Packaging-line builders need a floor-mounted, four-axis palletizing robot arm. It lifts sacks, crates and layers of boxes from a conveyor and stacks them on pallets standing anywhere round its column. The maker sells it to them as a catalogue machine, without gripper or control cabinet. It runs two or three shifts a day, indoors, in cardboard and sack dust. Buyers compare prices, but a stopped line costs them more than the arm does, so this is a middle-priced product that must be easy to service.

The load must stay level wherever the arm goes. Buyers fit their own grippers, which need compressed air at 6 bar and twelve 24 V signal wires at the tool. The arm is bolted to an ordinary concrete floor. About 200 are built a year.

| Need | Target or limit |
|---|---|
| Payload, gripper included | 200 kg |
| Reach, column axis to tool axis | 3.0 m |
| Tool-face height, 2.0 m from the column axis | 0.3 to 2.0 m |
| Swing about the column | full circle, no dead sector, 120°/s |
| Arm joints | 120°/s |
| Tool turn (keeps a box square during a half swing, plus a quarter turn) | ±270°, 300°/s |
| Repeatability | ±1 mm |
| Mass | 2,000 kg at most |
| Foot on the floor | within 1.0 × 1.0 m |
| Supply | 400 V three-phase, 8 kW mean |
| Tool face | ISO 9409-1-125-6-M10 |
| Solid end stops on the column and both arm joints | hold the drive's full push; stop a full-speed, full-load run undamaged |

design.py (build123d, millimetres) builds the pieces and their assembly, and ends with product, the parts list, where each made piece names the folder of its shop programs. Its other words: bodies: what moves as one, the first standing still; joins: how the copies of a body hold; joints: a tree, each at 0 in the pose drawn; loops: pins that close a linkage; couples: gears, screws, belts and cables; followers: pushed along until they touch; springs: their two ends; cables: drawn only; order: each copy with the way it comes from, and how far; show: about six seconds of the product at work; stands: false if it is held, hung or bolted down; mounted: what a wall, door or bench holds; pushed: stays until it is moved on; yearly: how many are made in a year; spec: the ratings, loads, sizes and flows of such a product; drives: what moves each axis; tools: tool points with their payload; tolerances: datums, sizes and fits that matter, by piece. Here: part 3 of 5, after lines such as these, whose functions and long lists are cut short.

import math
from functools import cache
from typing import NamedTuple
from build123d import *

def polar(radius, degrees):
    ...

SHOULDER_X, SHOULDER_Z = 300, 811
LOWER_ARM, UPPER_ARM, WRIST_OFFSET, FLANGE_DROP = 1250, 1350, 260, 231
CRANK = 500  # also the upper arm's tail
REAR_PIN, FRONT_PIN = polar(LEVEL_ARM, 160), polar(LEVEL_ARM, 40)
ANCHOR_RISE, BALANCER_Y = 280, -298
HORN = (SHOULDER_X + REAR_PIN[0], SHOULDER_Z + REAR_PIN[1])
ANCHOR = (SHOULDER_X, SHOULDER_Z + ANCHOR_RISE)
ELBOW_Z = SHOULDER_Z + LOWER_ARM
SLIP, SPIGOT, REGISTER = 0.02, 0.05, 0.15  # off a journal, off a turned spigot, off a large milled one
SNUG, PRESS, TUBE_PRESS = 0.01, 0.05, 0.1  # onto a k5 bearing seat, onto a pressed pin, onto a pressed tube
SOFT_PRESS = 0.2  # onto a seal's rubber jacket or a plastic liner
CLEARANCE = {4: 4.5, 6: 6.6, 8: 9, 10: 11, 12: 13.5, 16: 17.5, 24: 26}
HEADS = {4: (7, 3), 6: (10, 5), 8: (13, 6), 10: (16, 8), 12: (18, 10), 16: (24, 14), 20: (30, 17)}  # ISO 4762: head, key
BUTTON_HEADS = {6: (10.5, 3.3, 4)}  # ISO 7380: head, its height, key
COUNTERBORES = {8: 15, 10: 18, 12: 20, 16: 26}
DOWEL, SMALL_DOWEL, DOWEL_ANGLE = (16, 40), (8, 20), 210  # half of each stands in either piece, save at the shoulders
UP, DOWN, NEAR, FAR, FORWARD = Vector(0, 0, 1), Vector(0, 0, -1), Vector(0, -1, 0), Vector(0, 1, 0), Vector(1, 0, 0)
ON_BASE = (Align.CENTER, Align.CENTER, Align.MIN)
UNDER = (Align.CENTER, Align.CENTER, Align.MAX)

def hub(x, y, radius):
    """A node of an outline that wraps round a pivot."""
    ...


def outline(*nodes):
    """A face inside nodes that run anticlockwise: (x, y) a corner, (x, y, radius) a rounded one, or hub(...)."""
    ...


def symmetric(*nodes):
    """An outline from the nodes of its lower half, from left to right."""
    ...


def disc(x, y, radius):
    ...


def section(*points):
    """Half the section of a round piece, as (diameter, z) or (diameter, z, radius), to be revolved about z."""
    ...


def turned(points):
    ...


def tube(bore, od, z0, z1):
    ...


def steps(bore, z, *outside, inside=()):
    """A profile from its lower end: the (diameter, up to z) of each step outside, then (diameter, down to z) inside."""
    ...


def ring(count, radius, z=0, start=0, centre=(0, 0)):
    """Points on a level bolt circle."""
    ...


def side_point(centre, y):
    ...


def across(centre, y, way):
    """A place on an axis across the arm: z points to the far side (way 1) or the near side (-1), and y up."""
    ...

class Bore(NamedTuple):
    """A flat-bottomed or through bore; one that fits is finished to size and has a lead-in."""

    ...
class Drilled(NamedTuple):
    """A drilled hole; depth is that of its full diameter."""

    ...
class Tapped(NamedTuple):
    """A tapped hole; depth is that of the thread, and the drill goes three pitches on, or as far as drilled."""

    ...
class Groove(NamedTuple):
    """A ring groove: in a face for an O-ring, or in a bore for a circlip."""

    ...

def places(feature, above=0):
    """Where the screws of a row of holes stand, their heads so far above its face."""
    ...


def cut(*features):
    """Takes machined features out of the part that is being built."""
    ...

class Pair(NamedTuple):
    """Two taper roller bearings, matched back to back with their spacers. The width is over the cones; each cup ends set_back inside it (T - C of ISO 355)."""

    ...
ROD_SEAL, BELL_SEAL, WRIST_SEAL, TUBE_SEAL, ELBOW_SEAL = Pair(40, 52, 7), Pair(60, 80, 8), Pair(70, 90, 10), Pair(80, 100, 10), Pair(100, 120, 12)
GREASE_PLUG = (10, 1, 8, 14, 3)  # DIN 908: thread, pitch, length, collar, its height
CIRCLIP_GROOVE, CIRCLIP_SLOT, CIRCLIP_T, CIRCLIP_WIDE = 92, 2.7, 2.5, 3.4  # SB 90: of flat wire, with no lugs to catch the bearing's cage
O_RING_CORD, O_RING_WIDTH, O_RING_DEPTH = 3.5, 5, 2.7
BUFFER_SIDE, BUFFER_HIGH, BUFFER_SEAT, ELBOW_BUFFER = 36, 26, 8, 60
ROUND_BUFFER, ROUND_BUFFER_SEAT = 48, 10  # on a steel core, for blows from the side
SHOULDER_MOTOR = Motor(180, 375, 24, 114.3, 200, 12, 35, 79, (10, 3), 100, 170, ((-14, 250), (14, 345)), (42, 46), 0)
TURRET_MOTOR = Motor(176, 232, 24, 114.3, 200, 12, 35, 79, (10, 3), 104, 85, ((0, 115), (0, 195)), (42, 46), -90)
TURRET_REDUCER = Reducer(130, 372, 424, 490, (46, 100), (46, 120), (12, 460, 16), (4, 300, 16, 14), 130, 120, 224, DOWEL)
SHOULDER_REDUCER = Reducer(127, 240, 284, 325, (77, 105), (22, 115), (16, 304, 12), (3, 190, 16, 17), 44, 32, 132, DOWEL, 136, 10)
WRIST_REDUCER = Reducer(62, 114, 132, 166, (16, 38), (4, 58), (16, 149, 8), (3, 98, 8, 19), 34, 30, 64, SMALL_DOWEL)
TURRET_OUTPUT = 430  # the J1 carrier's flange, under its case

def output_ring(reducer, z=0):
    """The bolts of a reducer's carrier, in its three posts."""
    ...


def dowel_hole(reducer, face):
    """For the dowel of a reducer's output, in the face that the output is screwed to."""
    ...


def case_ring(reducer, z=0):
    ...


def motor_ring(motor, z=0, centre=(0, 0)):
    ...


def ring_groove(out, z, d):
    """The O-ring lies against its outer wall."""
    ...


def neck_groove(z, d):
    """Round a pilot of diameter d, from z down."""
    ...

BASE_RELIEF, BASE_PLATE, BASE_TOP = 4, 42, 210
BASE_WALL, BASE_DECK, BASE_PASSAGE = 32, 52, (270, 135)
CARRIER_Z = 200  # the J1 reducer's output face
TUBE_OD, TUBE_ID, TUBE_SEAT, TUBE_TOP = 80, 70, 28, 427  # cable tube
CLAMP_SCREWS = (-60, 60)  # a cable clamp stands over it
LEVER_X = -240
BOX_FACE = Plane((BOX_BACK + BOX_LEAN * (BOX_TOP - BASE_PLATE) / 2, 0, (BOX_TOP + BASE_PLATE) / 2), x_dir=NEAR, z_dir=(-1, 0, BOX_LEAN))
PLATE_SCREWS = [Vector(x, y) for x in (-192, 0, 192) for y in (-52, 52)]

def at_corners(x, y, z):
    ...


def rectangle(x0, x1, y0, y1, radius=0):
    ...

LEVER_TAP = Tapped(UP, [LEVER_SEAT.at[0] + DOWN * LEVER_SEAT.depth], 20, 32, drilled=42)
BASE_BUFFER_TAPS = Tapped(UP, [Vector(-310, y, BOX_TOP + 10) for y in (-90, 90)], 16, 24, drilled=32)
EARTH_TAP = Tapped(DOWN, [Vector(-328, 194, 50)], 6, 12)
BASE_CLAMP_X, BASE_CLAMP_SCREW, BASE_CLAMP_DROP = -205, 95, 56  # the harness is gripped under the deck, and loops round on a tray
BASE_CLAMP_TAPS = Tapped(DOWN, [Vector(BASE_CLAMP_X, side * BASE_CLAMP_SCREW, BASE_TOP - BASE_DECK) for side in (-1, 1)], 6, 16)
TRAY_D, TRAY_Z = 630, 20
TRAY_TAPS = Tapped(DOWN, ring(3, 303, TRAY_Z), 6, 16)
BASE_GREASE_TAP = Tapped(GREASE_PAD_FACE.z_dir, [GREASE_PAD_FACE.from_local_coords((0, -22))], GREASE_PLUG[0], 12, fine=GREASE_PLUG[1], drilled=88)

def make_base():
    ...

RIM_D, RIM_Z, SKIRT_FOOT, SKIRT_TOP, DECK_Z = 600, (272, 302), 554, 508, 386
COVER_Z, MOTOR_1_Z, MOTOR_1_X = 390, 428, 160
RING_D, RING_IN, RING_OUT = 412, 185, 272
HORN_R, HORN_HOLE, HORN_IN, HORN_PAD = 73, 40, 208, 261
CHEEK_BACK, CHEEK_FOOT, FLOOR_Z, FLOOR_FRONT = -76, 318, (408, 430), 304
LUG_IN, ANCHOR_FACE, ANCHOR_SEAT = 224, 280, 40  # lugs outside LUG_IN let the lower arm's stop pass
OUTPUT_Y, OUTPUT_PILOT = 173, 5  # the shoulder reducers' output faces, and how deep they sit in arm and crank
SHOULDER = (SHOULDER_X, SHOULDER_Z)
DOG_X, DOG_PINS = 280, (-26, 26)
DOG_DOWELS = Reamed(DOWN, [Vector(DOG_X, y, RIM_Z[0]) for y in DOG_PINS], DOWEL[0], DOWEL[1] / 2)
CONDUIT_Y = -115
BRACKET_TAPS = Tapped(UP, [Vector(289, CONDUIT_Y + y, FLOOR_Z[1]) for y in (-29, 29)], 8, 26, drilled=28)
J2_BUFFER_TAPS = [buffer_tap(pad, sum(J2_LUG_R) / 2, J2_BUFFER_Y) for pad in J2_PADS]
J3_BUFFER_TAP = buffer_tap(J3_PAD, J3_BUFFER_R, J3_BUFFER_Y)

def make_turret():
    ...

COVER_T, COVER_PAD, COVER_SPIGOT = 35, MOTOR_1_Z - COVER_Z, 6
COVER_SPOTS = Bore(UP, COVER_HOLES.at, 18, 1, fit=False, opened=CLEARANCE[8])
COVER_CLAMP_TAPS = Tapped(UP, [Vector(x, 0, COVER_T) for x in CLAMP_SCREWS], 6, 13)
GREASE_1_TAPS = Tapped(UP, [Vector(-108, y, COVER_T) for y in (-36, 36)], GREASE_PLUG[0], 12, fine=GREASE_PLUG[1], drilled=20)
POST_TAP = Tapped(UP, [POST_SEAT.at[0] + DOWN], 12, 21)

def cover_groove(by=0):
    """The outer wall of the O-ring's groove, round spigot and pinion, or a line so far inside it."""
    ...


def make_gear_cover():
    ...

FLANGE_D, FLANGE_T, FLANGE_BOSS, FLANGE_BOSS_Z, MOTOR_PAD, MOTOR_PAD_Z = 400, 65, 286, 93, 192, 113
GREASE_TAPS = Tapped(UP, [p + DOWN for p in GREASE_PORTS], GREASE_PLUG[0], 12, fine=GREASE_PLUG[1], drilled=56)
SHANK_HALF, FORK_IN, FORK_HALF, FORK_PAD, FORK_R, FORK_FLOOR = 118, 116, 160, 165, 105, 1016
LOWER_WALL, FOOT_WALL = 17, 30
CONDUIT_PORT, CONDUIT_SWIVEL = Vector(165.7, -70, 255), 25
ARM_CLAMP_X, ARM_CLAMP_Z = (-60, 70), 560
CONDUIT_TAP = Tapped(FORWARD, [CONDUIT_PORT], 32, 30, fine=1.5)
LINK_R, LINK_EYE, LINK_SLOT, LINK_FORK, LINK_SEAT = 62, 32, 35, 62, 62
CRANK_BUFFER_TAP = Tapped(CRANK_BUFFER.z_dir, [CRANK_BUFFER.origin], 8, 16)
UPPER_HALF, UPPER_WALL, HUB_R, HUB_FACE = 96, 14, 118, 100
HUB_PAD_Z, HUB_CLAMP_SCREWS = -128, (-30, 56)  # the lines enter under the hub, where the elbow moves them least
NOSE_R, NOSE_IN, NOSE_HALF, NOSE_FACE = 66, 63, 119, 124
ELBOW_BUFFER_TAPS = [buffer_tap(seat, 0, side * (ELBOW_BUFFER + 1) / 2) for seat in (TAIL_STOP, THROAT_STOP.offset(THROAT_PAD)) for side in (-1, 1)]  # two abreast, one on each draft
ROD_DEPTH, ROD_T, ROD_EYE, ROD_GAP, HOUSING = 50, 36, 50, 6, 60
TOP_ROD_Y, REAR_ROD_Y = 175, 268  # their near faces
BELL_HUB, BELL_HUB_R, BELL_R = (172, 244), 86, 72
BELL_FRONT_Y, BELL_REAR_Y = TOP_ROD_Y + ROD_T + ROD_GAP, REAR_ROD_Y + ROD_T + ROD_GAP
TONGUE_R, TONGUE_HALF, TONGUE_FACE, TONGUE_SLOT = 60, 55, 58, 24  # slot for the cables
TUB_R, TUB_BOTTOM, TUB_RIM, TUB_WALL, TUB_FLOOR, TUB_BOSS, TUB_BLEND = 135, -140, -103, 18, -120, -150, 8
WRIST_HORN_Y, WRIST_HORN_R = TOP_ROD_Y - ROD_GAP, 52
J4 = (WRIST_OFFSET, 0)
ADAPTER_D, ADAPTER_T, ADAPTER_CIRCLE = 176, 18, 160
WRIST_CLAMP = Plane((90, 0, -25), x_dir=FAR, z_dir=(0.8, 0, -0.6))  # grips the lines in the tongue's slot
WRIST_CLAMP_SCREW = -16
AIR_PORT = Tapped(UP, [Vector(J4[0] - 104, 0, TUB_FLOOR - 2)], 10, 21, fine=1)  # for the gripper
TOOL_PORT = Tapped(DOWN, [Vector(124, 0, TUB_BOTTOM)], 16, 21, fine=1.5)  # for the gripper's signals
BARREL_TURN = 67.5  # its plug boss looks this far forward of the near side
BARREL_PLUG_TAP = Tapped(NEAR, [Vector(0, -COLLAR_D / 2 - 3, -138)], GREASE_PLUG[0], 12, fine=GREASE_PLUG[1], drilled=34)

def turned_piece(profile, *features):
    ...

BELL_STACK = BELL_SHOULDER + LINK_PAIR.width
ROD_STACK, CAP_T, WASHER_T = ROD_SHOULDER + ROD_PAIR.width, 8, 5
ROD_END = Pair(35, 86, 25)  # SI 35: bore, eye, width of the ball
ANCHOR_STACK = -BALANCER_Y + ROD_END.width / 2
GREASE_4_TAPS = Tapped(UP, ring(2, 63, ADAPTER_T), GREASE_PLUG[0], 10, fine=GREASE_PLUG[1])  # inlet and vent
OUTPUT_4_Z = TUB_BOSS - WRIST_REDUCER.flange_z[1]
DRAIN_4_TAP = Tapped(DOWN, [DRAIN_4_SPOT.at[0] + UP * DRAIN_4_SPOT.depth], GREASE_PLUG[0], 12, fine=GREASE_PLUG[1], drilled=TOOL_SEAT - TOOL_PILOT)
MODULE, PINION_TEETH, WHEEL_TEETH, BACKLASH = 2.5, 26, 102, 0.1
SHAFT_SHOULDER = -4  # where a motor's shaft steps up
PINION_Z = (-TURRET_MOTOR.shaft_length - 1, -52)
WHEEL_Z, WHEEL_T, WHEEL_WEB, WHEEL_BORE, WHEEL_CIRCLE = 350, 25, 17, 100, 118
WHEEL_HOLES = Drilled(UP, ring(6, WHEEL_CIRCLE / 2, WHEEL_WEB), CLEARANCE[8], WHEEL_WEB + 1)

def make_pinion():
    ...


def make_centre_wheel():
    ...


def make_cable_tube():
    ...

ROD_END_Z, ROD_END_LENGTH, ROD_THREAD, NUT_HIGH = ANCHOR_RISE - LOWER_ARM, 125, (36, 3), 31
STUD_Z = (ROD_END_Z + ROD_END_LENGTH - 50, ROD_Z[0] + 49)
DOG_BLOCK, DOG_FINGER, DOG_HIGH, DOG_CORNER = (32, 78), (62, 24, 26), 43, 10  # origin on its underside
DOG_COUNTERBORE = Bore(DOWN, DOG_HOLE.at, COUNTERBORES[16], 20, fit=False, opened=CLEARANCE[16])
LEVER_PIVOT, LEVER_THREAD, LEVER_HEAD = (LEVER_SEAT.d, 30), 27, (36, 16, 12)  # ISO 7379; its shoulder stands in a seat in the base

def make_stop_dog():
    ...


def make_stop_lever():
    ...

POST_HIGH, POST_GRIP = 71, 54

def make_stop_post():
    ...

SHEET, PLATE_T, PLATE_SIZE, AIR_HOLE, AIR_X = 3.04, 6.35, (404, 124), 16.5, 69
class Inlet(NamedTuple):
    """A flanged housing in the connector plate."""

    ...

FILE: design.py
POWER_INLET, SIGNAL_INLET, BATTERY_BOX = Inlet(-114, (108, 35), (130, 32), 24), Inlet(8, (60, 35), (83, 32), 24), Inlet(130, (62, 44), (80, 32), 34)
INLET_FLANGE = 5


def inlet_screws(inlet, z):
    return [p + Vector(inlet.x, 0) for p in at_corners(inlet.screws[0] / 2, inlet.screws[1] / 2, z)]


INLET_TAPS = Tapped(UP, [p for inlet in (POWER_INLET, SIGNAL_INLET, BATTERY_BOX) for p in inlet_screws(inlet, PLATE_T)], 4, PLATE_T + 2)
PLATE_HOLES = Drilled(UP, [p + UP * PLATE_T for p in PLATE_SCREWS], CLEARANCE[6], PLATE_T + 1)


def connector_plate_flat():
    with BuildSketch() as flat:
        RectangleRounded(*PLATE_SIZE, 6)
        for inlet in (POWER_INLET, SIGNAL_INLET, BATTERY_BOX):
            with Locations((inlet.x, 0)):
                RectangleRounded(*inlet.cut_out, 3, mode=Mode.SUBTRACT)
        with Locations((AIR_X, 0)):
            Circle(AIR_HOLE / 2, mode=Mode.SUBTRACT)
        with Locations(*PLATE_SCREWS):
            Circle(PLATE_HOLES.d / 2, mode=Mode.SUBTRACT)
    return flat.face()


def make_connector_plate():
    with BuildPart() as plate:
        extrude(connector_plate_flat(), PLATE_T)
        cut(INLET_TAPS)
    return plate.part


def cable_tray_flat():
    with BuildSketch() as flat:
        Circle(TRAY_D / 2)
        with Locations(*[(p.X, p.Y) for p in TRAY_TAPS.at]):
            Circle(CLEARANCE[6] / 2 + 0.2, mode=Mode.SUBTRACT)
    return flat.face()


def make_cable_tray():
    with BuildPart() as tray:
        extrude(cable_tray_flat(), SHEET)
    return tray.part


# The conduit bracket's origin is on its underside, where the bend begins; its foot points to +x
BRACKET_X, BRACKET_FOOT, BRACKET_WIDE, BRACKET_BEND, BRACKET_RADIUS = 268, 34, 78, 75, 4
BRACKET_LEG, BRACKET_EYE, CONDUIT_D = 106, 80, 32
BRACKET_BACK = Pos(0, 0, BRACKET_RADIUS + SHEET) * Rot(0, BRACKET_BEND, 0) * Pos(0, 0, -BRACKET_RADIUS - SHEET)  # the leg's frame, on its back
BRACKET_HOLES = Drilled(UP, [Vector(p.X - BRACKET_X, p.Y - CONDUIT_Y, SHEET) for p in BRACKET_TAPS.at], CLEARANCE[8], SHEET + 1)


def bracket_blank(bend=0):
    """Foot and leg in the flat, with so much length for the bend between them."""
    half, end = BRACKET_WIDE / 2, -BRACKET_LEG - bend
    return symmetric((end, -half, 20), (BRACKET_FOOT, -half, 5)) - disc(-BRACKET_EYE - bend, 0, CONDUIT_D / 2 + 0.25)


def make_conduit_bracket():
    half = BRACKET_WIDE / 2
    leg, foot = (bracket_blank() & rectangle(*ends, -half - 1, half + 1) for ends in ((-BRACKET_LEG - 1, 0), (0, BRACKET_FOOT + 1)))
    with BuildPart() as bracket:
        extrude(foot, SHEET)
        revolve(Plane.YZ * rectangle(-half, half, 0, SHEET), Axis((0, 0, BRACKET_RADIUS + SHEET), FAR), BRACKET_BEND)
        extrude(BRACKET_BACK * leg, SHEET)
        cut(BRACKET_HOLES)
    return bracket.part


# ======== Bought units and standard parts, modelled simply


def round_solid(*points):
    return Solid.revolve(section(*points), 360, Axis.Z)


def hexagon(across_flats, z0, z1):
    return Solid.extrude(Face(Wire.make_polygon(ring(6, across_flats / math.sqrt(3), z0))), UP * (z1 - z0))


@cache
def cap_screw(d, length):
    """ISO 4762."""
    head, key = HEADS[d]
    with BuildPart() as screw:
        revolve(section((0, -length), (d - 1.2, -length), (d, 0.6 - length), (d, 0), (head, 0), (head, 0.9 * d), (head - 0.18 * d, d), (0, d)), Axis.Z)
        add(hexagon(key, 0.45 * d, d), mode=Mode.SUBTRACT)
    return screw.part


@cache
def button_screw(d, length):
    """ISO 7380."""
    head, high, key = BUTTON_HEADS[d]
    with BuildPart() as screw:
        revolve(section((0, -length), (d - 1.2, -length), (d, 0.6 - length), (d, 0), (head, 0), (head, 0.15 * high), (0.8 * head, 0.75 * high, 0.5 * d), (0.45 * head, high), (0, high)), Axis.Z)
        add(hexagon(key, 0.35 * high, high), mode=Mode.SUBTRACT)
    return screw.part


def make_shoulder_screw():
    (shoulder, length), (head, high, key) = LEVER_PIVOT, LEVER_HEAD
    with BuildPart() as screw:
        revolve(section(*steps(0, -LEVER_THREAD, (LEVER_TAP.d, 0), (shoulder - 0.04, length), (head, length + high))), Axis.Z)
        add(hexagon(key, length + high / 2, length + high), mode=Mode.SUBTRACT)
    return screw.part


@cache
def dowel(d, length):
    """ISO 8734, m6."""
    with BuildPart() as pin:
        revolve(section((0, 0), (0.9 * d, 0), (d + SNUG, 0.15 * d), (d + SNUG, length - 0.15 * d), (0.9 * d, length), (0, length)), Axis.Z)
    return pin.part


@cache
def diamond_pin(d, length):
    """Its upper half is relieved to two narrow lands and floats 0.2 each way along x, so that it clocks a reducer's output and leaves the centring to the pilot."""
    with BuildPart() as pin:
        add(dowel(d, length))
        with BuildSketch(Plane.XY.offset(length / 2)):
            Circle(d)
            add(symmetric((-0.35 * d, 0), (0, -0.6 * d), (0.35 * d, 0)) & disc(0, 0, d / 2 - SLIP), mode=Mode.SUBTRACT)
        extrude(amount=length / 2, mode=Mode.SUBTRACT)
    return pin.part


def make_breather():
    d, _, length, *_ = GREASE_PLUG
    with BuildPart() as plug:
        revolve(section(*steps(0, -length, (d, 0), (9, 7))), Axis.Z)
        add(hexagon(12, 0, 4))
    return plug.part


def make_grease_plug():
    d, _, length, collar, high = GREASE_PLUG
    with BuildPart() as plug:
        revolve(section(*steps(0, -length, (d, 0), (collar, high))), Axis.Z)
        add(hexagon(5, high - 5, high), mode=Mode.SUBTRACT)
    return plug.part


def make_taper_plug():
    """DIN 906; its outer end lies flush, on z = 0."""
    d, _, length, *_ = GREASE_PLUG
    with BuildPart() as plug:
        revolve(turned(tube(0, d, -length, 0)), Axis.Z)
        add(hexagon(5, -4, 0), mode=Mode.SUBTRACT)
    return plug.part


@cache
def block_buffer(long):
    with BuildPart() as buffer:
        Box(BUFFER_SIDE, long, BUFFER_HIGH, align=ON_BASE)
        fillet(buffer.edges().filter_by(Axis.Z), 3)
        with Locations((0, 0, BUFFER_HIGH)):
            CounterBoreHole(CLEARANCE[8] / 2, COUNTERBORES[8] / 2, BUFFER_HIGH - BUFFER_SEAT)
    return buffer.part


def make_round_buffer():
    with BuildPart() as buffer:
        revolve(turned(steps(CLEARANCE[16], 0, (ROUND_BUFFER, BUFFER_HIGH), inside=[(COUNTERBORES[16], ROUND_BUFFER_SEAT)])), Axis.Z)
    return buffer.part


@cache
def o_ring(middle):
    with BuildPart() as rubber:
        Torus(middle / 2, O_RING_CORD / 2)
    return rubber.part


def in_groove(groove):
    return places(groove, -O_RING_DEPTH / 2)[0] * o_ring(groove.d - O_RING_CORD)


def round_neck(groove):
    return places(groove, -O_RING_WIDTH / 2)[0] * o_ring(groove.d - O_RING_DEPTH)


def make_cover_o_ring():
    path = Pos(0, 0, O_RING_DEPTH / 2) * cover_groove(O_RING_CORD / 2).outer_wire()
    with BuildPart() as rubber:
        sweep(Plane(path @ 0, z_dir=path % 0) * disc(0, 0, O_RING_CORD / 2), path)
    return rubber.part


@cache
def lip_seal(size):
    """DIN 3760: its back lies on z = 0, and its lip grips the shaft."""
    d, od, w = size.bore, size.od + SOFT_PRESS, size.width
    room = od - d
    with BuildPart() as seal:
        revolve(section((d + 0.3 * room, 0), (od, 0), (od, w), (od - 0.25 * room, w), (od - 0.25 * room, 0.3 * w), (d + 0.45 * room, 0.3 * w), (d + 0.45 * room, 0.95 * w), (d + 0.15 * room, 0.95 * w), (d - 0.3, 0.72 * w)), Axis.Z)
    return seal.part


PAIR_LEAN, PAIR_ROLLERS = 12, 16


def raceway(pair, z, side):
    """Diameter of a pair's outer (side 1) or inner (-1) raceway, z from its middle."""
    return (pair.bore + pair.od) / 2 + side * 0.2 * (pair.od - pair.bore) / math.cos(math.radians(PAIR_LEAN)) + 2 * (abs(z) - 0.27 * pair.width) * math.tan(math.radians(PAIR_LEAN))


@cache
def pair_cups(pair):
    half = pair.cups / 2
    ends, middle = raceway(pair, half, 1) + 0.1, raceway(pair, 0, 1) + 0.1
    with BuildPart() as cups:
        revolve(section((ends, -half), (pair.od - 1.2, -half), (pair.od, 0.6 - half), (pair.od, half - 0.6), (pair.od - 1.2, half), (ends, half), (middle, 0)), Axis.Z)
    return cups.part


@cache
def pair_cones(pair):
    half, roller = pair.width / 2, 0.2 * (pair.od - pair.bore)
    rib = raceway(pair, 0.9 * half, -1) + 0.3
    upper = [(rib, 0.9 * half), (rib + 0.6 * roller, 0.9 * half), (rib + 0.6 * roller, half), (pair.bore + 2, half), (pair.bore, half - 1)]
    with BuildPart() as cones:
        revolve(section(*[(d, -z) for d, z in upper[::-1]], (raceway(pair, 0, -1) + 0.3, 0), *upper), Axis.Z)
        with Locations(*[Rot(0, 0, 360 * k / PAIR_ROLLERS) * Pos((pair.bore + pair.od) / 4, 0, side * 0.27 * pair.width) * Rot(0, side * PAIR_LEAN, 0) for k in range(PAIR_ROLLERS) for side in (-1, 1)]):
            Cylinder(roller / 2, 0.27 * pair.width)
    return cones.part


def ball_rings(size, outer):
    """A sealed ball bearing's outer ring, or its inner ring with the balls."""
    middle, ball = (size.bore + size.od) / 2, 0.3 * (size.od - size.bore)
    with BuildPart() as bearing:
        revolve(turned(tube(middle + 0.6 * ball, size.od, 0, size.width) if outer else tube(size.bore, middle - 0.6 * ball, 0, size.width)), Axis.Z)
        with Locations((0, 0, size.width / 2)):
            if outer:
                Torus(middle / 2, ball / 2 + 0.04, mode=Mode.SUBTRACT)
            else:
                with PolarLocations(middle / 2, 12):
                    Sphere(ball / 2)
    return bearing.part


def make_circlip():
    with BuildPart() as clip:
        revolve(section(*tube(CIRCLIP_GROOVE - 2 * CIRCLIP_WIDE, CIRCLIP_GROOVE, 0, CIRCLIP_T)), Axis.Z, 340)
    return clip.part


ROD_END_BALL = 50


def make_rod_end_body():
    with BuildPart() as body:
        with Locations(Rot(90, 0, 0)):
            Cylinder(ROD_END.od / 2, ROD_END.width - 4)
        fillet(body.edges().filter_by(GeomType.CIRCLE), 3)
        revolve(section((0, 34), (16, 34), (46, 56), (46, ROD_END_LENGTH), (0, ROD_END_LENGTH)), Axis.Z)
        add(hexagon(50, ROD_END_LENGTH - 16, ROD_END_LENGTH))
        with Locations(Plane((0, 0, 58), z_dir=FORWARD)):
            Cylinder(3.5, 33, align=ON_BASE)  # grease nipple
        with Locations((0, 0, ROD_END_LENGTH)):
            Cylinder(ROD_THREAD[0] / 2, 60, align=UNDER, mode=Mode.SUBTRACT)
        Sphere(ROD_END_BALL / 2 + 0.03, mode=Mode.SUBTRACT)
    return body.part


def make_rod_end_ball():
    with BuildPart() as ball:
        Sphere(ROD_END_BALL / 2)
        Box(ROD_END.od, ROD_END.od, ROD_END.width, mode=Mode.INTERSECT)
        Cylinder(ROD_END.bore / 2, ROD_END.width, mode=Mode.SUBTRACT)
    return ball.part


def nut(d, across_flats, high):
    with BuildPart() as body:
        add(hexagon(across_flats, 0, high))
        Cylinder(d / 2, high, align=ON_BASE, mode=Mode.SUBTRACT)
    return body.part


def make_stud():
    with BuildPart() as stud:
        revolve(turned(tube(0, ROD_THREAD[0], *STUD_Z)), Axis.Z)
    return stud.part


# Servo motors


class MotorInside(NamedTuple):
    winding: tuple
    shield: float  # where the frame ends and the cover begins
    brake: tuple
    encoder: tuple
    journal: float
    bearing: Pair
    bearing_z: tuple
    stator: float
    end_screw: int
    groove: Groove


def inside_of(motor):
    start, tenth = motor.flange + 6, round(0.1 * motor.side)
    end = start + motor.stack + 2 * tenth
    shield = end + tenth
    rest = motor.length - shield
    size = motor.shaft + 8
    return MotorInside((start, end), shield, (shield, shield + round(0.48 * rest)), (shield + round(0.56 * rest), shield + round(0.84 * rest)), size, Pair(size, 2 * size, tenth - 2), (start - tenth, end + 1.5),
                       round(0.86 * motor.side), 10 if motor.shaft > 20 else 6, ring_groove(DOWN, 0, int(motor.pilot) + 11))


def motor_profile(motor):
    """The square body, fluted at its corners for the screws."""
    flute = motor.side / math.sqrt(2) - motor.circle / 2 + HEADS[motor.screw][0] / 2 + 1
    with BuildSketch() as profile:
        Rectangle(motor.side, motor.side)
        with GridLocations(motor.side, motor.side, 2, 2):
            Circle(flute, mode=Mode.SUBTRACT)
        fillet(profile.vertices(), 2)
    return profile.face()


@cache
def motor_frame(motor):
    inside, half = inside_of(motor), motor.side / 2
    (start, end), bearing, gap = inside.winding, inside.bearing, inside.journal + 1
    with BuildPart() as frame:
        extrude(rectangle(-half, half, -half, half, 0.06 * motor.side), motor.flange)
        extrude(motor_profile(motor), inside.shield)
        revolve(turned(tube(0, motor.pilot - SLIP, -3, 2)), Axis.Z)
        revolve(section(*steps(0, -4, (gap, inside.bearing_z[0]), (bearing.od, start), (inside.stator, end), (gap, inside.bearing_z[1]), (bearing.od, inside.shield + 1))), Axis.Z, mode=Mode.SUBTRACT)
        cut(Drilled(UP, motor_ring(motor, motor.flange), CLEARANCE[motor.screw], motor.flange + 1), inside.groove)
    return frame.part


@cache
def motor_cover(motor):
    inside = inside_of(motor)
    with BuildPart() as cover:
        extrude(Pos(0, 0, inside.shield) * motor_profile(motor), motor.length - inside.shield)
        chamfer(cover.faces().sort_by(Axis.Z)[-1].edges(), 1)
        revolve(section(*tube(0, inside.stator, inside.shield, motor.length - 5)), Axis.Z, mode=Mode.SUBTRACT)
    return cover.part


@cache
def motor_stator(motor):
    """Laminations with twelve slots, and the end turns of the winding."""
    inside, bore = inside_of(motor), motor.rotor + 1.5
    (start, end), turns = inside.winding, (inside.winding[1] - inside.winding[0] - motor.stack) / 2
    with BuildPart() as stator:
        revolve(section(*steps(bore, start + turns, (inside.stator, end - turns))), Axis.Z)
        with PolarLocations(bore / 2, 12):
            Box(8, 3, 2 * motor.length, mode=Mode.SUBTRACT)
        for z in (start + 3, end - turns):
            revolve(section(*tube(bore + 10, inside.stator - 12, z, z + turns - 3)), Axis.Z)
    return stator.part


def rotor_tap(motor):
    screw = inside_of(motor).end_screw
    return Tapped(DOWN, [Vector(0, 0, -motor.shaft_length)], screw, 2.4 * screw)


@cache
def motor_rotor(motor):
    inside, (key, proud) = inside_of(motor), motor.key
    middle, shaft = sum(inside.winding) / 2, inside.journal - 0.06
    with BuildPart() as rotor:
        revolve(turned(steps(0, -motor.shaft_length, (motor.shaft - SLIP, SHAFT_SHOULDER), (shaft, middle - motor.stack / 2), (motor.rotor, middle + motor.stack / 2), (shaft, inside.brake[1]), (9.94, inside.encoder[1] - 8))), Axis.Z)
        extrude(Plane.YZ * outline(hub(0, 12 - motor.shaft_length, key / 2 - 0.02), hub(0, -14, key / 2 - 0.02)), motor.shaft / 2 + proud)
        cut(rotor_tap(motor))
    return rotor.part


@cache
def motor_bearing(motor):
    size = inside_of(motor).bearing
    inner, outer = size.bore + 0.25 * (size.od - size.bore), size.od - 0.25 * (size.od - size.bore)
    with BuildPart() as bearing:
        revolve(section(*tube(size.bore, size.od, 0, size.width)), Axis.Z)
        cut(Groove(UP, [Vector(0, 0, size.width)], inner, outer, 1), Groove(DOWN, [Vector()], inner, outer, 1))
    return bearing.part

@cache
def motor_brake(motor):
    """Flange, friction disc, armature and magnet body."""
    inside = inside_of(motor)
    (start, end), od = inside.brake, inside.stator - 10
    with BuildPart() as brake:
        revolve(section(*steps(inside.journal, start, (od, start + 4), (0.8 * od, start + 9), (od, start + 14), (od - 6, start + 15), (od, end))), Axis.Z)
    return brake.part


@cache
def motor_encoder(motor):
    """Its foot on the brake, its housing, and its board."""
    inside = inside_of(motor)
    start, end = inside.encoder
    with BuildPart() as encoder:
        revolve(section(*steps(inside.journal + 4, inside.brake[1], (64, start), (56, end - 5), (20, end - 2), (56, end), inside=[(0, end - 7), (10, start)])), Axis.Z)
    return encoder.part


@cache
def motor_plug(motor):
    """A socket with its keyed, angled plug; z points away from the motor, and the cable leaves toward -y."""
    d, high = motor.plug
    with BuildPart() as plug:
        revolve(turned(steps(0, 0, (0.8 * d, 0.2 * high), (d, high))), Axis.Z)
        with Locations(plug_outlet(motor)):
            Cylinder(0.3 * d, 0.7 * d, align=UNDER)
    return plug.part


def plug_places(motor):
    return [Pos(x, -motor.side / 2, z) * Rot(90, 0, 0) * Rot(0, 0, motor.outlet) for x, z in motor.plugs]


def plug_outlet(motor):
    d, high = motor.plug
    return Pos(0, -0.7 * d, 0.65 * high) * Rot(90, 0, 0)


# Cycloidal reducers. Lobes and gear teeth are drawn just clear of their mates
RING_PINS, POST_HALF_ANGLE = 40, 27


class ReducerInside(NamedTuple):
    discs: tuple
    bearing: Pair
    seal: Pair
    pin_circle: float
    pin: float
    throw: float
    spur: float
    spur_z: float


def stages_of(reducer):
    size, length = reducer.carrier, reducer.length
    start = reducer.case_z[0] + round(0.21 * length)
    return ReducerInside((start, start + round(0.25 * length)), Pair(round(0.95 * size), round(1.1 * size), round(0.1 * length)), Pair(size, round(1.1 * size), round(0.08 * length)),
                         round(1.08 * size), round(0.028 * size), round(0.006 * size, 1), reducer.cranks - reducer.input_gear - 0.4, round(0.86 * length))


def crank_points(reducer, z=0):
    return ring(3, reducer.cranks / 2, z, 90)


def post(reducer, clear=0):
    inner, outer = (reducer.inner_bolts or reducer.output_bolts[1]) / 2 - 0.08 * reducer.carrier - clear, 0.465 * reducer.carrier + clear
    half = POST_HALF_ANGLE + math.degrees(clear / inner)
    return ((disc(0, 0, outer) - disc(0, 0, inner)) & outline((0, 0), polar(2 * outer, 30 - half), polar(2 * outer, 30 + half))).face()


OUTPUT_GROOVES = {TURRET_REDUCER: ring_groove(DOWN, 0, 407), SHOULDER_REDUCER: ring_groove(DOWN, 0, 227), WRIST_REDUCER: ring_groove(DOWN, 0, 72)}
PILOT_GROOVES = {SHOULDER_REDUCER: neck_groove(71, SHOULDER_REDUCER.case), WRIST_REDUCER: neck_groove(51, WRIST_REDUCER.case)}
CASE_1_GROOVE = ring_groove(UP, TURRET_REDUCER.flange_z[1], 437)
CARRIER_4_TAPS = Tapped(DOWN, output_ring(WRIST_REDUCER), 8, 14.5, drilled=15)
BOLT_SINK = 17  # the J1 reducer's bolts lie in counterbores


@cache
def reducer_case(reducer):
    inside, (low, high), (start, end) = stages_of(reducer), reducer.flange_z, reducer.case_z
    nose = [(reducer.case - SPIGOT, low)] * (low > start)
    with BuildPart() as case:
        revolve(turned(steps(inside.bearing.od, start, *nose, (reducer.flange - SPIGOT, high), (reducer.case - SPIGOT, end))), Axis.Z)
        revolve(section(*tube(inside.pin_circle, inside.bearing.od + 1, *inside.discs)), Axis.Z)
        with Locations(*ring(RING_PINS, inside.pin_circle / 2, inside.discs[0] + 1)):
            Cylinder(inside.pin / 2, inside.discs[1] - inside.discs[0] - 2, align=ON_BASE)
        cut(Drilled(UP, case_ring(reducer, high), CLEARANCE[reducer.case_bolts[2]], high - low + 1))
        if reducer is TURRET_REDUCER:
            cut(Bore(DOWN, case_ring(reducer, low), COUNTERBORES[16], BOLT_SINK, fit=False), CASE_1_GROOVE)
        else:
            revolve(section(*tube(reducer.carrier + 4, inside.bearing.od + 1, inside.discs[1] + inside.bearing.width + 1, end)), Axis.Z)
            cut(PILOT_GROOVES[reducer])
    return case.part


@cache
def reducer_carrier(reducer):
    inside = stages_of(reducer)
    (low, high), seat = inside.discs, inside.bearing
    foot = [(TURRET_OUTPUT - SPIGOT, reducer.case_z[0] - 1)] * (reducer is TURRET_REDUCER)
    with BuildPart() as carrier:
        revolve(turned(steps(reducer.hollow, 0, *foot, (reducer.carrier - SPIGOT, low - seat.width), (seat.bore, low))), Axis.Z)
        revolve(turned(steps(reducer.hollow, high, (seat.bore, high + seat.width), (reducer.carrier, reducer.length))), Axis.Z)
        with PolarLocations(0, 3):
            add(Solid.extrude(Pos(0, 0, low) * post(reducer), UP * (high - low)))
        cut(Bore(UP, crank_points(reducer, reducer.length), inside.spur + 3, reducer.length - inside.spur_z + 1, fit=False))
        cut(Bore(UP, crank_points(reducer, reducer.length), 0.1 * reducer.carrier, reducer.length - low + seat.width, fit=False))
        cut(CARRIER_4_TAPS if reducer is WRIST_REDUCER else Drilled(UP, output_ring(reducer, reducer.length), CLEARANCE[16], reducer.length + 1), OUTPUT_GROOVES[reducer])
        cut(Bore(DOWN, dowel_hole(reducer, Plane.XY).at, reducer.dowel[0] + SLIP, reducer.dowel[1] / 2 - reducer.dowel_sunk + 1))
        if reducer is TURRET_REDUCER:
            cut(Bore(UP, output_ring(reducer, reducer.length), COUNTERBORES[16], BOLT_SINK - 1, fit=False))
    return carrier.part


def disc_levels(reducer):
    """The throw and the underside of each disc, and their thickness."""
    inside = stages_of(reducer)
    thick = (inside.discs[1] - inside.discs[0] - 3) / 2
    return [(inside.throw, inside.discs[0] + 1), (-inside.throw, inside.discs[0] + 2 + thick)], thick


@cache
def reducer_disc(reducer):
    inside, lobes = stages_of(reducer), RING_PINS - 1
    middle = (inside.pin_circle - inside.pin) / 2 - 2 * inside.throw - 0.3
    with BuildPart() as lobed:
        with BuildSketch():
            add(Face(Wire([Edge.make_spline([Vector(*polar(middle + inside.throw * math.cos(k * math.pi / 2), 90 * k / lobes)) for k in range(4 * lobes)], periodic=True)])))
            Circle(reducer.hollow / 2 + 2 * inside.throw, mode=Mode.SUBTRACT)
            with Locations(*crank_points(reducer)):
                Circle(0.075 * reducer.carrier, mode=Mode.SUBTRACT)
            with PolarLocations(0, 3):
                add(post(reducer, inside.throw + 0.3), mode=Mode.SUBTRACT)
        extrude(amount=disc_levels(reducer)[1])
    return lobed.part


@cache
def reducer_crankshaft(reducer):
    """With its two eccentrics and its spur gear."""
    inside, (levels, thick) = stages_of(reducer), disc_levels(reducer)
    with BuildPart() as crankshaft:
        revolve(section(*steps(0, inside.discs[0] - inside.bearing.width, (0.1 * reducer.carrier, inside.spur_z), (inside.spur, reducer.length - 1))), Axis.Z)
        with Locations(*[(throw, 0, z) for throw, z in levels]):
            Cylinder(0.075 * reducer.carrier, thick, align=ON_BASE)
    return crankshaft.part


@cache
def reducer_bearing(size):
    with BuildPart() as bearing:
        revolve(turned(tube(size.bore, size.od, 0, size.width)), Axis.Z)
    return bearing.part


def main_bearing(reducer):
    size = stages_of(reducer).bearing
    return reducer_bearing(size._replace(bore=size.bore + 0.08))


def input_gear_start(reducer, motor, motor_z):
    return min(stages_of(reducer).spur_z - 3, motor_z - motor.shaft_length - 5)


@cache
def input_gear(reducer, motor, motor_z):
    """Sold with the reducer, and bored and keyed for the motor's shaft."""
    tip, (key, proud) = motor_z - motor.shaft_length, motor.key
    hub_steps = [(reducer.input_gear, reducer.length + 2), (max(motor.shaft + 20, reducer.input_gear), motor_z + SHAFT_SHOULDER - 1)]
    with BuildPart() as gear:
        revolve(turned(steps(CLEARANCE[inside_of(motor).end_screw], input_gear_start(reducer, motor, motor_z), *hub_steps, inside=[(motor.shaft, tip)])), Axis.Z)
        extrude(Pos(0, 0, tip + 4) * rectangle(0, motor.shaft / 2 + proud + 0.3, -key / 2, key / 2), motor.shaft_length, mode=Mode.SUBTRACT)
    return gear.part


SLEEVE_BEARING, SLEEVE_BEARING_Z = Pair(110, TURRET_REDUCER.hollow, 14), (24, 58)
SLEEVE_FACE = WHEEL_Z - CARRIER_Z
SLEEVE_TAPS = Tapped(UP, ring(6, WHEEL_CIRCLE / 2, SLEEVE_FACE), 8, 15, drilled=15.5)


def make_input_sleeve():
    reducer = TURRET_REDUCER
    with BuildPart() as sleeve:
        revolve(turned(steps(TUBE_OD + 6, SLEEVE_BEARING_Z[0] - 4, (SLEEVE_BEARING.bore + 8, SLEEVE_BEARING_Z[0] - 0.1), (SLEEVE_BEARING.bore - 0.08, SLEEVE_BEARING_Z[1] + SLEEVE_BEARING.width + 0.1), (reducer.input_gear, reducer.length + 2), (140, SLEEVE_FACE), (WHEEL_BORE - SLIP, SLEEVE_FACE + 14))), Axis.Z)
        cut(SLEEVE_TAPS)
    return sleeve.part


# Connectors and conduit fittings


def inlet_housing(inlet):
    """z = 0 is the plate's outer face."""
    (long, wide), (pitch, across) = inlet.cut_out, inlet.screws
    with BuildPart() as housing:
        extrude(rectangle(-pitch / 2 - 6, pitch / 2 + 6, -wide / 2 - 5, wide / 2 + 5, 4), INLET_FLANGE)
        extrude(rectangle(-long / 2 - 2, long / 2 + 2, -wide / 2 - 4, wide / 2 + 4, 5), 26)
        extrude(rectangle(0.5 - long / 2, long / 2 - 0.5, 0.5 - wide / 2, wide / 2 - 0.5, 3), -inlet.behind)
        if inlet is not BATTERY_BOX:
            extrude(Pos(0, 0, 10) * rectangle(1 - long / 2, long / 2 - 1, 1 - wide / 2, wide / 2 - 1, 3), 16, mode=Mode.SUBTRACT)
        cut(Drilled(UP, at_corners(pitch / 2, across / 2, INLET_FLANGE), CLEARANCE[4], INLET_FLANGE + 1))
    return housing.part


def make_air_union():
    with BuildPart() as union:
        revolve(section(*steps(0, -22, (16, 0), (15, 16))), Axis.Z)
        add(hexagon(19, 0, 6))
        Cylinder(4.05, 50, mode=Mode.SUBTRACT)
    return union.part


def make_air_fitting():
    with BuildPart() as fitting:
        add(hexagon(14, 0, 4))
        revolve(section(*steps(0, -8, (AIR_PORT.d, 0), (13, 20), inside=[(8.1, 4)])), Axis.Z)
        Cylinder(3, 50, mode=Mode.SUBTRACT)
    return fitting.part


POWER_D, SIGNAL_D, WRIST_POWER_D, AIR_D = 15, 7.5, 9, 8
LANES = {  # where each line runs up the cable tube, and its diameter
    "J1 power": (-10, -22, POWER_D), "J1 signal": (-24, -10, SIGNAL_D), "J2 power": (8, -22, POWER_D), "J2 signal": (-8, -6, SIGNAL_D),
    "J3 power": (8, 22, POWER_D), "J3 signal": (-10, 22, SIGNAL_D), "J4 power": (24, -8, WRIST_POWER_D), "J4 signal": (24, 4, SIGNAL_D), "air": (10, 2, AIR_D), "tool": (-20, 8, SIGNAL_D),
}
CLAMP_T, CLAMP_FOOT = 8, 7


def make_cable_clamp():
    """Its split insert grips each line; z = 0 is its middle."""
    with BuildPart() as clamp:
        extrude(outline(hub(CLAMP_SCREWS[0], 0, 8), hub(0, 0, TUBE_OD / 2), hub(CLAMP_SCREWS[1], 0, 8), hub(0, 0, TUBE_OD / 2)), CLAMP_T / 2, both=True)
        with Locations(*[(x, 0) for x in CLAMP_SCREWS]):
            Cylinder(7, 2 * CLAMP_FOOT)
            Cylinder(CLEARANCE[6] / 2, 2 * CLAMP_FOOT, mode=Mode.SUBTRACT)
        for x, y, d in LANES.values():
            with Locations((x, y)):
                Cylinder(d / 2 + 0.25, CLAMP_T, mode=Mode.SUBTRACT)
    return clamp.part


BASE_LANES = {"J3 power": 72, "J1 power": 54, "J2 power": 36, "J4 power": 20, "J3 signal": 6, "J1 signal": -6, "J2 signal": -18, "J4 signal": -30, "tool": -42, "air": -56}
ARM_LANES = {"J4 power": (-5, 4.5), "J4 signal": (-4.5, -5.5), "air": (5.5, 4.5), "tool": (4.5, -5.5)}  # bundled, in conduit and sleeves
SLEEVE_D, CLAMP_BLOCK, CLAMP_EAR = 26, 16, 12
ARM_CLAMP_HIGH, ARM_CLAMP_LANE = 42, 22
ARM_CLAMP_TAPS = Tapped(DOWN, [Vector(x, 0, 0) for x in ARM_CLAMP_X], 8, 18)


def make_base_cable_clamp():
    """z = 0 lies against the deck, and the lines run along x."""
    ear, body = BASE_CLAMP_SCREW + 9, BASE_CLAMP_SCREW - 10
    side = outline((-ear, 0), (-ear, -CLAMP_EAR), (-body, -CLAMP_EAR), (-body, -BASE_CLAMP_DROP - 14, 4), (body, -BASE_CLAMP_DROP - 14, 4), (body, -CLAMP_EAR), (ear, -CLAMP_EAR), (ear, 0))
    with BuildPart() as clamp:
        extrude(Plane.YZ * side, CLAMP_BLOCK / 2, both=True)
        cut(*[Drilled(FORWARD, [Vector(CLAMP_BLOCK, y, -BASE_CLAMP_DROP)], LANES[line][2] + 0.5, 2 * CLAMP_BLOCK) for line, y in BASE_LANES.items()])
        cut(Drilled(UP, [Vector(0, p.Y, 0) for p in BASE_CLAMP_TAPS.at], CLEARANCE[6], CLAMP_EAR + 1))
    return clamp.part


def make_arm_cable_clamp():
    """z = 0 lies against the lower arm's far wall, and the sleeve runs along y."""
    back, front = ARM_CLAMP_X
    with BuildPart() as clamp:
        extrude(Plane.XZ * rectangle(back - 12, front + 12, 0, ARM_CLAMP_HIGH, 3), CLAMP_BLOCK / 2 + 2, both=True)
        cut(Drilled(FAR, [Vector(0, CLAMP_BLOCK, ARM_CLAMP_LANE)], SLEEVE_D + 0.5, 2 * CLAMP_BLOCK), ARM_CLAMP_TAPS)
    return clamp.part


def make_elbow_cable_clamp():
    """It covers the window under the upper arm's hub, and the sleeve runs along z."""
    back, front = HUB_CLAMP_SCREWS
    with BuildPart() as clamp:
        extrude(rectangle(back - 9, front + 9, -30, 30, 8), CLAMP_EAR)
        cut(Drilled(UP, [Vector(0, 0, CLAMP_EAR)], SLEEVE_D + 0.5, CLAMP_EAR + 1), Drilled(UP, [Vector(x, 0, CLAMP_EAR) for x in HUB_CLAMP_SCREWS], CLEARANCE[6], CLAMP_EAR + 1))
    return clamp.part


def make_tube_liner():
    return turned_piece(tube(TUBE_ID - 4, TUBE_ID + SOFT_PRESS, CARRIER_Z - TUBE_SEAT, TUBE_TOP))


def make_tool_socket():
    """M12 A-coded, keyed; z = 0 is the housing's underside."""
    with BuildPart() as socket:
        revolve(section(*steps(0, -10, (TOOL_PORT.d, 0), (15, 13), inside=[(12, 4)])), Axis.Z)
        add(hexagon(19, 0, 4))
    return socket.part


WRIST_LANES = {"J4 power": -15, "J4 signal": -4.5, "air": 5.5, "tool": 15.5}  # side by side, round the elbow's hub and in the wrist
WRIST_CLAMP_TAP = Tapped(FORWARD, [Vector(TONGUE_SLOT, WRIST_CLAMP_SCREW)], 6, 17)


def make_wrist_cable_clamp():
    """It lies against the far wall of the tongue's slot, and the lines run along its z."""
    with BuildPart() as clamp:
        extrude(rectangle(1.5 - TONGUE_SLOT, TONGUE_SLOT, WRIST_CLAMP_SCREW - 8, 9, 1), 8, both=True)
        for line, x in WRIST_LANES.items():
            with Locations((x, 0)):
                Cylinder(LANES[line][2] / 2 + 0.25, 16, mode=Mode.SUBTRACT)
        cut(WRIST_CLAMP_TAP)
    return clamp.part


LUG_T, TOOTHED_T, LUG_BARREL = 1, 0.7, Plane((0, -20, 3.5), z_dir=NEAR)


def make_earth_lug():
    """DIN 46234 6-6; the lead enters its barrel from -y."""
    with BuildPart() as lug:
        extrude(outline(hub(0, 0, 6), (-2, -14), (2, -14)) - disc(0, 0, CLEARANCE[6] / 2), LUG_T)
        with Locations(LUG_BARREL):
            Cylinder(3.2, 9, align=UNDER)
    return lug.part


def make_toothed_washer():
    """DIN 6797 A 6.4, pressed flat."""
    with BuildPart() as washer:
        Cylinder(5.5, TOOTHED_T, align=ON_BASE)
        Cylinder(3.2, TOOTHED_T, align=ON_BASE, mode=Mode.SUBTRACT)
        with PolarLocations(5.5, 8):
            Box(2, 1.5, 2 * TOOTHED_T, mode=Mode.SUBTRACT)
    return washer.part


CONDUIT_BORE, CONDUIT_NUT, CONDUIT_REACH, ELBOW_BEND, ELBOW_DROP = 25, 48, 30, 28, 50
RING_REACH = 160  # a loose ring keeps the conduit off the turret


def union_nut(z):
    return round_solid((CONDUIT_BORE, z - 16), (CONDUIT_NUT, z - 16, 5), (CONDUIT_NUT, z, 5), (CONDUIT_BORE, z))


def make_conduit_gland():
    """z = 0 is the bracket's front."""
    with BuildPart() as gland:
        revolve(section(*steps(CONDUIT_BORE, -14, (CONDUIT_D, 0), (40, 6), (CONDUIT_D - 1, CONDUIT_REACH))), Axis.Z)
        add(union_nut(CONDUIT_REACH))
    return gland.part


def make_conduit_ring():
    with BuildPart() as guard:
        revolve(section((CONDUIT_D + 0.5, -8), (CONDUIT_NUT, -8, 5), (CONDUIT_NUT, 8, 5), (CONDUIT_D + 0.5, 8)), Axis.Z)
    return guard.part


def make_conduit_elbow():
    """Its thread points to -z, and its mouth to -y."""
    wall = Pos(0, 0, 2) * (disc(0, 0, CONDUIT_D / 2 - 0.5) - disc(0, 0, CONDUIT_BORE / 2))
    with BuildPart() as elbow:
        revolve(section(*steps(CONDUIT_BORE, -14, (CONDUIT_D, 2))), Axis.Z)
        revolve(wall, Axis((0, -ELBOW_BEND, 2), (1, 0, 0)), 90)
        with Locations(Pos(0, -ELBOW_BEND, 2 + ELBOW_BEND) * Rot(90, 0, 0)):
            add(round_solid(*tube(CONDUIT_BORE, CONDUIT_D - 1, 0, ELBOW_DROP)))
            add(union_nut(ELBOW_DROP))
    return elbow.part


# ======== Where the pieces stand. A list of two is the near side, then the far side.
SIDES = (-1, 1)
ELBOW_AT, WRIST_AT = (SHOULDER_X, ELBOW_Z), (SHOULDER_X + UPPER_ARM, ELBOW_Z)
LINK_AT = [(SHOULDER_X - CRANK, z) for z in (SHOULDER_Z, ELBOW_Z)]
REAR_AT = (ELBOW_AT[0] + REAR_PIN[0], ELBOW_Z + REAR_PIN[1])
FRONT_AT, WRIST_HORN_AT = ((x + FRONT_PIN[0], z + FRONT_PIN[1]) for x, z in (ELBOW_AT, WRIST_AT))
ON_SHOULDER, ON_ELBOW, ON_WRIST = (Pos(side_point(p, 0)) for p in (SHOULDER, ELBOW_AT, WRIST_AT))
ON_J4 = ON_WRIST * Pos(*J4)


def on_axis(centre, y, way):
    return across(centre, y, way).location


def both_sides(centre, y):
    return [on_axis(centre, side * y, side) for side in SIDES]


def lifted(frames, *heights):
    """Places along the z of each frame."""
    return [frame * Pos(0, 0, z) for frame in frames for z in heights]


def turned_over(frames, z):
    return [place * Rot(180, 0, 0) for place in lifted(frames, z)]


def within(frames, inner):
    return [frame * place for frame in frames for place in inner]


def upright(points):
    return [Pos(p) for p in points]


def sunk(bores):
    """The places of screws that lie in counterbores."""
    return places(bores, -bores.depth)


ON_PLATE = BOX_FACE.location
ON_LEVER, ON_DOG, ON_COVER, ON_WHEEL = Pos(LEVER_X, 0, BASE_TOP), Pos(DOG_X, 0, RIM_Z[0] - DOG_HIGH), Pos(0, 0, COVER_Z), Pos(0, 0, WHEEL_Z)
ON_BRACKET = Pos(BRACKET_X, CONDUIT_Y, FLOOR_Z[1])
ON_GLAND = ON_BRACKET * BRACKET_BACK * Pos(-BRACKET_EYE, 0, SHEET)
ON_CONDUIT_PORT = ON_SHOULDER * Plane(CONDUIT_PORT, x_dir=FAR, z_dir=CONDUIT_TAP.out).location * Rot(0, 0, CONDUIT_SWIVEL)
ON_RING = ON_GLAND * Pos(0, 0, RING_REACH)
ON_TOOL = ON_J4 * Pos(0, 0, -FLANGE_DROP)
ON_ADAPTER = ON_J4 * Pos(0, 0, TUB_FLOOR)
ON_BALANCER = ON_ELBOW * Pos(0, BALANCER_Y, 0)
ON_BARREL = ON_BALANCER * Rot(0, 0, BARREL_TURN)
ELBOW_FAR, ELBOW_NEAR = on_axis(ELBOW_AT, 0, 1), on_axis(ELBOW_AT, 0, -1)
ON_BELL_COVER, ON_BELL_WASHER = lifted([ELBOW_FAR], BELL_HUB[1], BELL_STACK)
ON_ANCHOR = on_axis(ANCHOR, 0, -1)
FLANGES, ELBOW_COVERS, WRIST_SIDES, WRIST_COVERS = both_sides(SHOULDER, RING_OUT), both_sides(ELBOW_AT, HUB_FACE), both_sides(WRIST_AT, 0), both_sides(WRIST_AT, NOSE_FACE)
LINK_PIVOTS, LINK_CAPS = [on_axis(p, 0, 1) for p in LINK_AT], [on_axis(p, -LINK_FORK, -1) for p in LINK_AT]
ROD_PIVOTS = [on_axis(HORN, REAR_ROD_Y, 1), on_axis(REAR_AT, BELL_REAR_Y, 1), on_axis(FRONT_AT, BELL_FRONT_Y, 1), on_axis(WRIST_HORN_AT, WRIST_HORN_Y, -1)]
ROD_CAPS, BELL_CAPS = lifted(ROD_PIVOTS[::3], HOUSING), lifted(ROD_PIVOTS[1:3], HOUSING)
BUFFERS = [frame * Plane(tap.at[0], x_dir=FAR.cross(tap.out), z_dir=tap.out).location for frame, tap in (
    *((Pos(), tap) for tap in J2_BUFFER_TAPS), (ON_SHOULDER, CRANK_BUFFER_TAP), (Pos(), J3_BUFFER_TAP), *((ON_ELBOW, tap) for tap in ELBOW_BUFFER_TAPS))]
SQUARE_BUFFERS = len(BUFFERS) - len(ELBOW_BUFFER_TAPS)
ON_POST, ON_CLAMP, ON_WRIST_CLAMP = ON_COVER * Pos(POST_TAP.at[0]), ON_COVER * Pos(0, 0, COVER_T + CLAMP_FOOT), ON_WRIST * WRIST_CLAMP.location
ON_EARTH = Plane(EARTH_TAP.at[0], x_dir=-FORWARD, z_dir=EARTH_TAP.out).location
ON_BASE_CLAMP, ON_ELBOW_CLAMP = Pos(BASE_CLAMP_X, 0, BASE_TOP - BASE_DECK), ON_ELBOW * Pos(0, 0, HUB_PAD_Z) * Rot(180, 0, 0)
ON_ARM_CLAMP = ON_SHOULDER * Plane((0, SHANK_HALF - LOWER_WALL, ARM_CLAMP_Z), x_dir=FORWARD, z_dir=NEAR).location
ON_LUG = on_axis(ELBOW_AT, BALANCER_Y, 1)
GREASE_PLUGS = [*within(FLANGES, places(GREASE_TAPS)), *within([ON_BARREL], places(BARREL_PLUG_TAP)), *within([ON_ADAPTER], places(GREASE_4_TAPS)), *within([ON_TOOL], places(DRAIN_4_TAP))]
TAPER_PLUGS = [*within([ON_COVER], places(GREASE_1_TAPS)), *places(BASE_GREASE_TAP)]  # J1's ports open in cast skin, so their plugs seal in the thread

SHOULDER_MOTOR_Z, WRIST_MOTOR_Z = RING_OUT + MOTOR_PAD_Z - OUTPUT_Y, TUB_FLOOR + ADAPTER_T - OUTPUT_4_Z  # above their reducers' output faces
J1_REDUCER, SHOULDER_REDUCERS, J4_REDUCER = [Pos(0, 0, CARRIER_Z)], both_sides(SHOULDER, OUTPUT_Y), lifted([ON_J4], OUTPUT_4_Z)
J1_MOTOR, SHOULDER_MOTORS, J4_MOTOR = [Pos(MOTOR_1_X, 0, MOTOR_1_Z)], lifted(SHOULDER_REDUCERS, SHOULDER_MOTOR_Z), lifted(J4_REDUCER, WRIST_MOTOR_Z)
J1_ROTOR = J1_MOTOR[0] * Rot(0, 0, 180 / PINION_TEETH)
END_WASHERS = [*lifted(ROD_PIVOTS, ROD_STACK), *lifted([ON_ANCHOR], ANCHOR_STACK), *turned_over([J1_ROTOR], PINION_Z[0])]
RETAINING_WASHERS = [on_axis(HORN, HORN_IN, -1), on_axis(ANCHOR, -LUG_IN, 1)]
SEAL_SET = 1  # a lip seal stands this far inside its bore


def discs(frames, reducer):
    return within(frames, [Pos(throw, 0, z) for throw, z in disc_levels(reducer)[0]])


def main_bearings(frames, reducer):
    inside = stages_of(reducer)
    return lifted(frames, inside.discs[0] - inside.bearing.width, inside.discs[1])


def clocking_pins(frames, reducer):
    return within(frames, [Rot(0, 0, DOWEL_ANGLE) * Pos(reducer.output_bolts[1] / 2, 0, -reducer.dowel[1] / 2 - reducer.dowel_sunk)])


def motor_screws(frames, motor):
    return within(frames, upright(motor_ring(motor, motor.flange)))


if __name__ == "__main__":
    assembly = Compound(children=[
        make_base(),  # Base-1
        make_cable_tube(),  # Cable tube-1
        make_tube_liner(),  # Tube liner-1
        ON_BASE_CLAMP * make_base_cable_clamp(),  # Base cable clamp-1
        *[place * cap_screw(6, 25) for place in places(BASE_CLAMP_TAPS, CLAMP_EAR)],  # Base clamp screw
        Pos(0, 0, TRAY_Z - SHEET) * make_cable_tray(),  # Cable tray-1
        *[place * cap_screw(6, 16) for place in places(TRAY_TAPS, SHEET)],  # Tray screw
        *[place * diamond_pin(*DOWEL) for place in clocking_pins(J1_REDUCER, TURRET_REDUCER) + clocking_pins(SHOULDER_REDUCERS, SHOULDER_REDUCER)],  # Diamond pin
        ON_PLATE * make_connector_plate(),  # Connector plate-1
        *[ON_PLATE * place * cap_screw(6, 16) for place in places(PLATE_HOLES)],  # Plate screw
        ON_PLATE * Pos(POWER_INLET.x, 0, PLATE_T) * inlet_housing(POWER_INLET),  # Power connector-1
        ON_PLATE * Pos(SIGNAL_INLET.x, 0, PLATE_T) * inlet_housing(SIGNAL_INLET),  # Signal connector-1
        ON_PLATE * Pos(BATTERY_BOX.x, 0, PLATE_T) * inlet_housing(BATTERY_BOX),  # Encoder battery box-1
        *[ON_PLATE * place * cap_screw(4, 10) for place in places(INLET_TAPS, INLET_FLANGE)],  # Connector screw
        ON_PLATE * Pos(AIR_X, 0, PLATE_T) * make_air_union(),  # Air inlet-1
        ON_PLATE * Pos(AIR_X, 0, -5) * nut(16, 19, 5),  # Air inlet nut-1
        ON_EARTH * Pos(0, 0, TOOTHED_T) * make_earth_lug(),  # Earth lug-1
        ON_EARTH * make_toothed_washer(),  # Toothed washer-1
        ON_EARTH * Pos(0, 0, LUG_T + TOOTHED_T) * cap_screw(6, 10),  # Earth screw-1
        ON_LEVER * make_stop_lever(),  # Stop lever-1
        Pos(LEVER_TAP.at[0]) * make_shoulder_screw(),  # Stop lever screw-1
        *[place * make_round_buffer() for place in places(BASE_BUFFER_TAPS)],  # J1 buffer
        *[place * cap_screw(16, 30) for place in places(BASE_BUFFER_TAPS, ROUND_BUFFER_SEAT)],  # J1 buffer screw
        *[place * block_buffer(BUFFER_SIDE) for place in BUFFERS[:SQUARE_BUFFERS]],  # Stop buffer
        *[place * block_buffer(ELBOW_BUFFER) for place in BUFFERS[SQUARE_BUFFERS:]],  # Elbow buffer
        *[place * cap_screw(8, 20) for place in lifted(BUFFERS, BUFFER_SEAT)],  # Buffer screw
        *[place * make_grease_plug() for place in GREASE_PLUGS],  # Grease plug
        *[place * make_taper_plug() for place in TAPER_PLUGS],  # Taper plug

        make_turret(),  # Turret-1
        ON_DOG * make_stop_dog(),  # Stop dog-1
        *[place * dowel(*DOWEL) for place in sunk(DOG_DOWELS)],  # Dowel pin
        *[ON_DOG * place * cap_screw(16, 45) for place in sunk(DOG_COUNTERBORE)],  # Stop dog screw
        *[place * reducer_case(TURRET_REDUCER) for place in J1_REDUCER],  # J1 reducer case
        *[place * reducer_carrier(TURRET_REDUCER) for place in J1_REDUCER],  # J1 reducer carrier
        *[place * reducer_disc(TURRET_REDUCER) for place in discs(J1_REDUCER, TURRET_REDUCER)],  # J1 cycloid disc
        *[place * reducer_crankshaft(TURRET_REDUCER) for place in within(J1_REDUCER, upright(crank_points(TURRET_REDUCER)))],  # J1 reducer crankshaft
        *[place * main_bearing(TURRET_REDUCER) for place in main_bearings(J1_REDUCER, TURRET_REDUCER)],  # J1 main bearing
        *[place * lip_seal(stages_of(TURRET_REDUCER).seal) for place in lifted(J1_REDUCER, TURRET_REDUCER.case_z[0] + SEAL_SET)],  # J1 reducer seal
        *[place * make_input_sleeve() for place in J1_REDUCER],  # J1 reducer input sleeve
        *[place * reducer_bearing(SLEEVE_BEARING) for place in lifted(J1_REDUCER, *SLEEVE_BEARING_Z)],  # J1 input bearing
        *[place * in_groove(OUTPUT_GROOVES[TURRET_REDUCER]) for place in J1_REDUCER],  # J1 carrier O-ring
        *[place * in_groove(CASE_1_GROOVE) for place in J1_REDUCER],  # J1 case O-ring
        *[place * cap_screw(16, 140) for place in within(J1_REDUCER, upright(output_ring(TURRET_REDUCER, TURRET_REDUCER.length - BOLT_SINK + 1)))],  # J1 carrier screw
        *[place * cap_screw(16, 60) for place in turned_over(within(J1_REDUCER, upright(case_ring(TURRET_REDUCER))), TURRET_REDUCER.flange_z[0] + BOLT_SINK)],  # J1 case screw
        ON_WHEEL * make_centre_wheel(),  # Centre wheel-1
        *[ON_WHEEL * place * cap_screw(8, 30) for place in places(WHEEL_HOLES)],  # Centre wheel screw
        ON_COVER * make_gear_cover(),  # Gear cover-1
        *[ON_COVER * place * cap_screw(8, 50) for place in sunk(COVER_SPOTS)],  # Gear cover screw
        ON_COVER * make_cover_o_ring(),  # Gear cover O-ring-1
        ON_POST * make_stop_post(),  # Stop post-1
        ON_POST * Pos(0, 0, POST_GRIP) * cap_screw(12, 70),  # Stop post screw-1
        ON_CLAMP * make_cable_clamp(),  # Cable clamp-1
        *[ON_COVER * place * cap_screw(6, 25) for place in places(COVER_CLAMP_TAPS, 2 * CLAMP_FOOT)],  # Cable clamp screw
        *[place * lip_seal(TUBE_SEAL) for place in turned_over([ON_COVER], COVER_T - SEAL_SET)],  # Cable tube seal
        *[place * motor_frame(TURRET_MOTOR) for place in J1_MOTOR],  # J1 motor frame
        *[place * motor_cover(TURRET_MOTOR) for place in J1_MOTOR],  # J1 motor cover
        *[place * motor_stator(TURRET_MOTOR) for place in J1_MOTOR],  # J1 motor stator
        J1_ROTOR * motor_rotor(TURRET_MOTOR),  # J1 motor rotor-1
        *[place * motor_bearing(TURRET_MOTOR) for place in lifted(J1_MOTOR, *inside_of(TURRET_MOTOR).bearing_z)],  # J1 motor bearing
        *[place * motor_brake(TURRET_MOTOR) for place in J1_MOTOR],  # J1 brake
        *[place * motor_encoder(TURRET_MOTOR) for place in J1_MOTOR],  # J1 encoder
        *[place * motor_plug(TURRET_MOTOR) for place in within(J1_MOTOR, plug_places(TURRET_MOTOR))],  # J1 motor plug
        *[place * in_groove(inside_of(TURRET_MOTOR).groove) for place in J1_MOTOR + SHOULDER_MOTORS],  # Motor O-ring

        *[place * cap_screw(12, 45) for place in motor_screws(J1_MOTOR, TURRET_MOTOR) + motor_screws(SHOULDER_MOTORS, SHOULDER_MOTOR)],  # Motor screw
        J1_ROTOR * make_pinion(),  # Pinion-1
        ON_BRACKET * make_conduit_bracket(),  # Conduit bracket-1
        *[ON_BRACKET * place * cap_screw(8, 20) for place in places(BRACKET_HOLES)],  # Bracket screw
        ON_GLAND * make_conduit_gland(),  # Conduit gland-1
        ON_GLAND * Pos(0, 0, -SHEET - 7) * nut(CONDUIT_D, 41, 7),  # Conduit gland nut-1
        ON_RING * make_conduit_ring(),  # Conduit ring-1

        *[place * reducer_case(SHOULDER_REDUCER) for place in SHOULDER_REDUCERS],  # Shoulder reducer case
        *[place * reducer_carrier(SHOULDER_REDUCER) for place in SHOULDER_REDUCERS],  # Shoulder reducer carrier
        *[place * reducer_disc(SHOULDER_REDUCER) for place in discs(SHOULDER_REDUCERS, SHOULDER_REDUCER)],  # Shoulder cycloid disc
        *[place * reducer_crankshaft(SHOULDER_REDUCER) for place in within(SHOULDER_REDUCERS, upright(crank_points(SHOULDER_REDUCER)))],  # Shoulder reducer crankshaft
        *[place * main_bearing(SHOULDER_REDUCER) for place in main_bearings(SHOULDER_REDUCERS, SHOULDER_REDUCER)],  # Shoulder main bearing
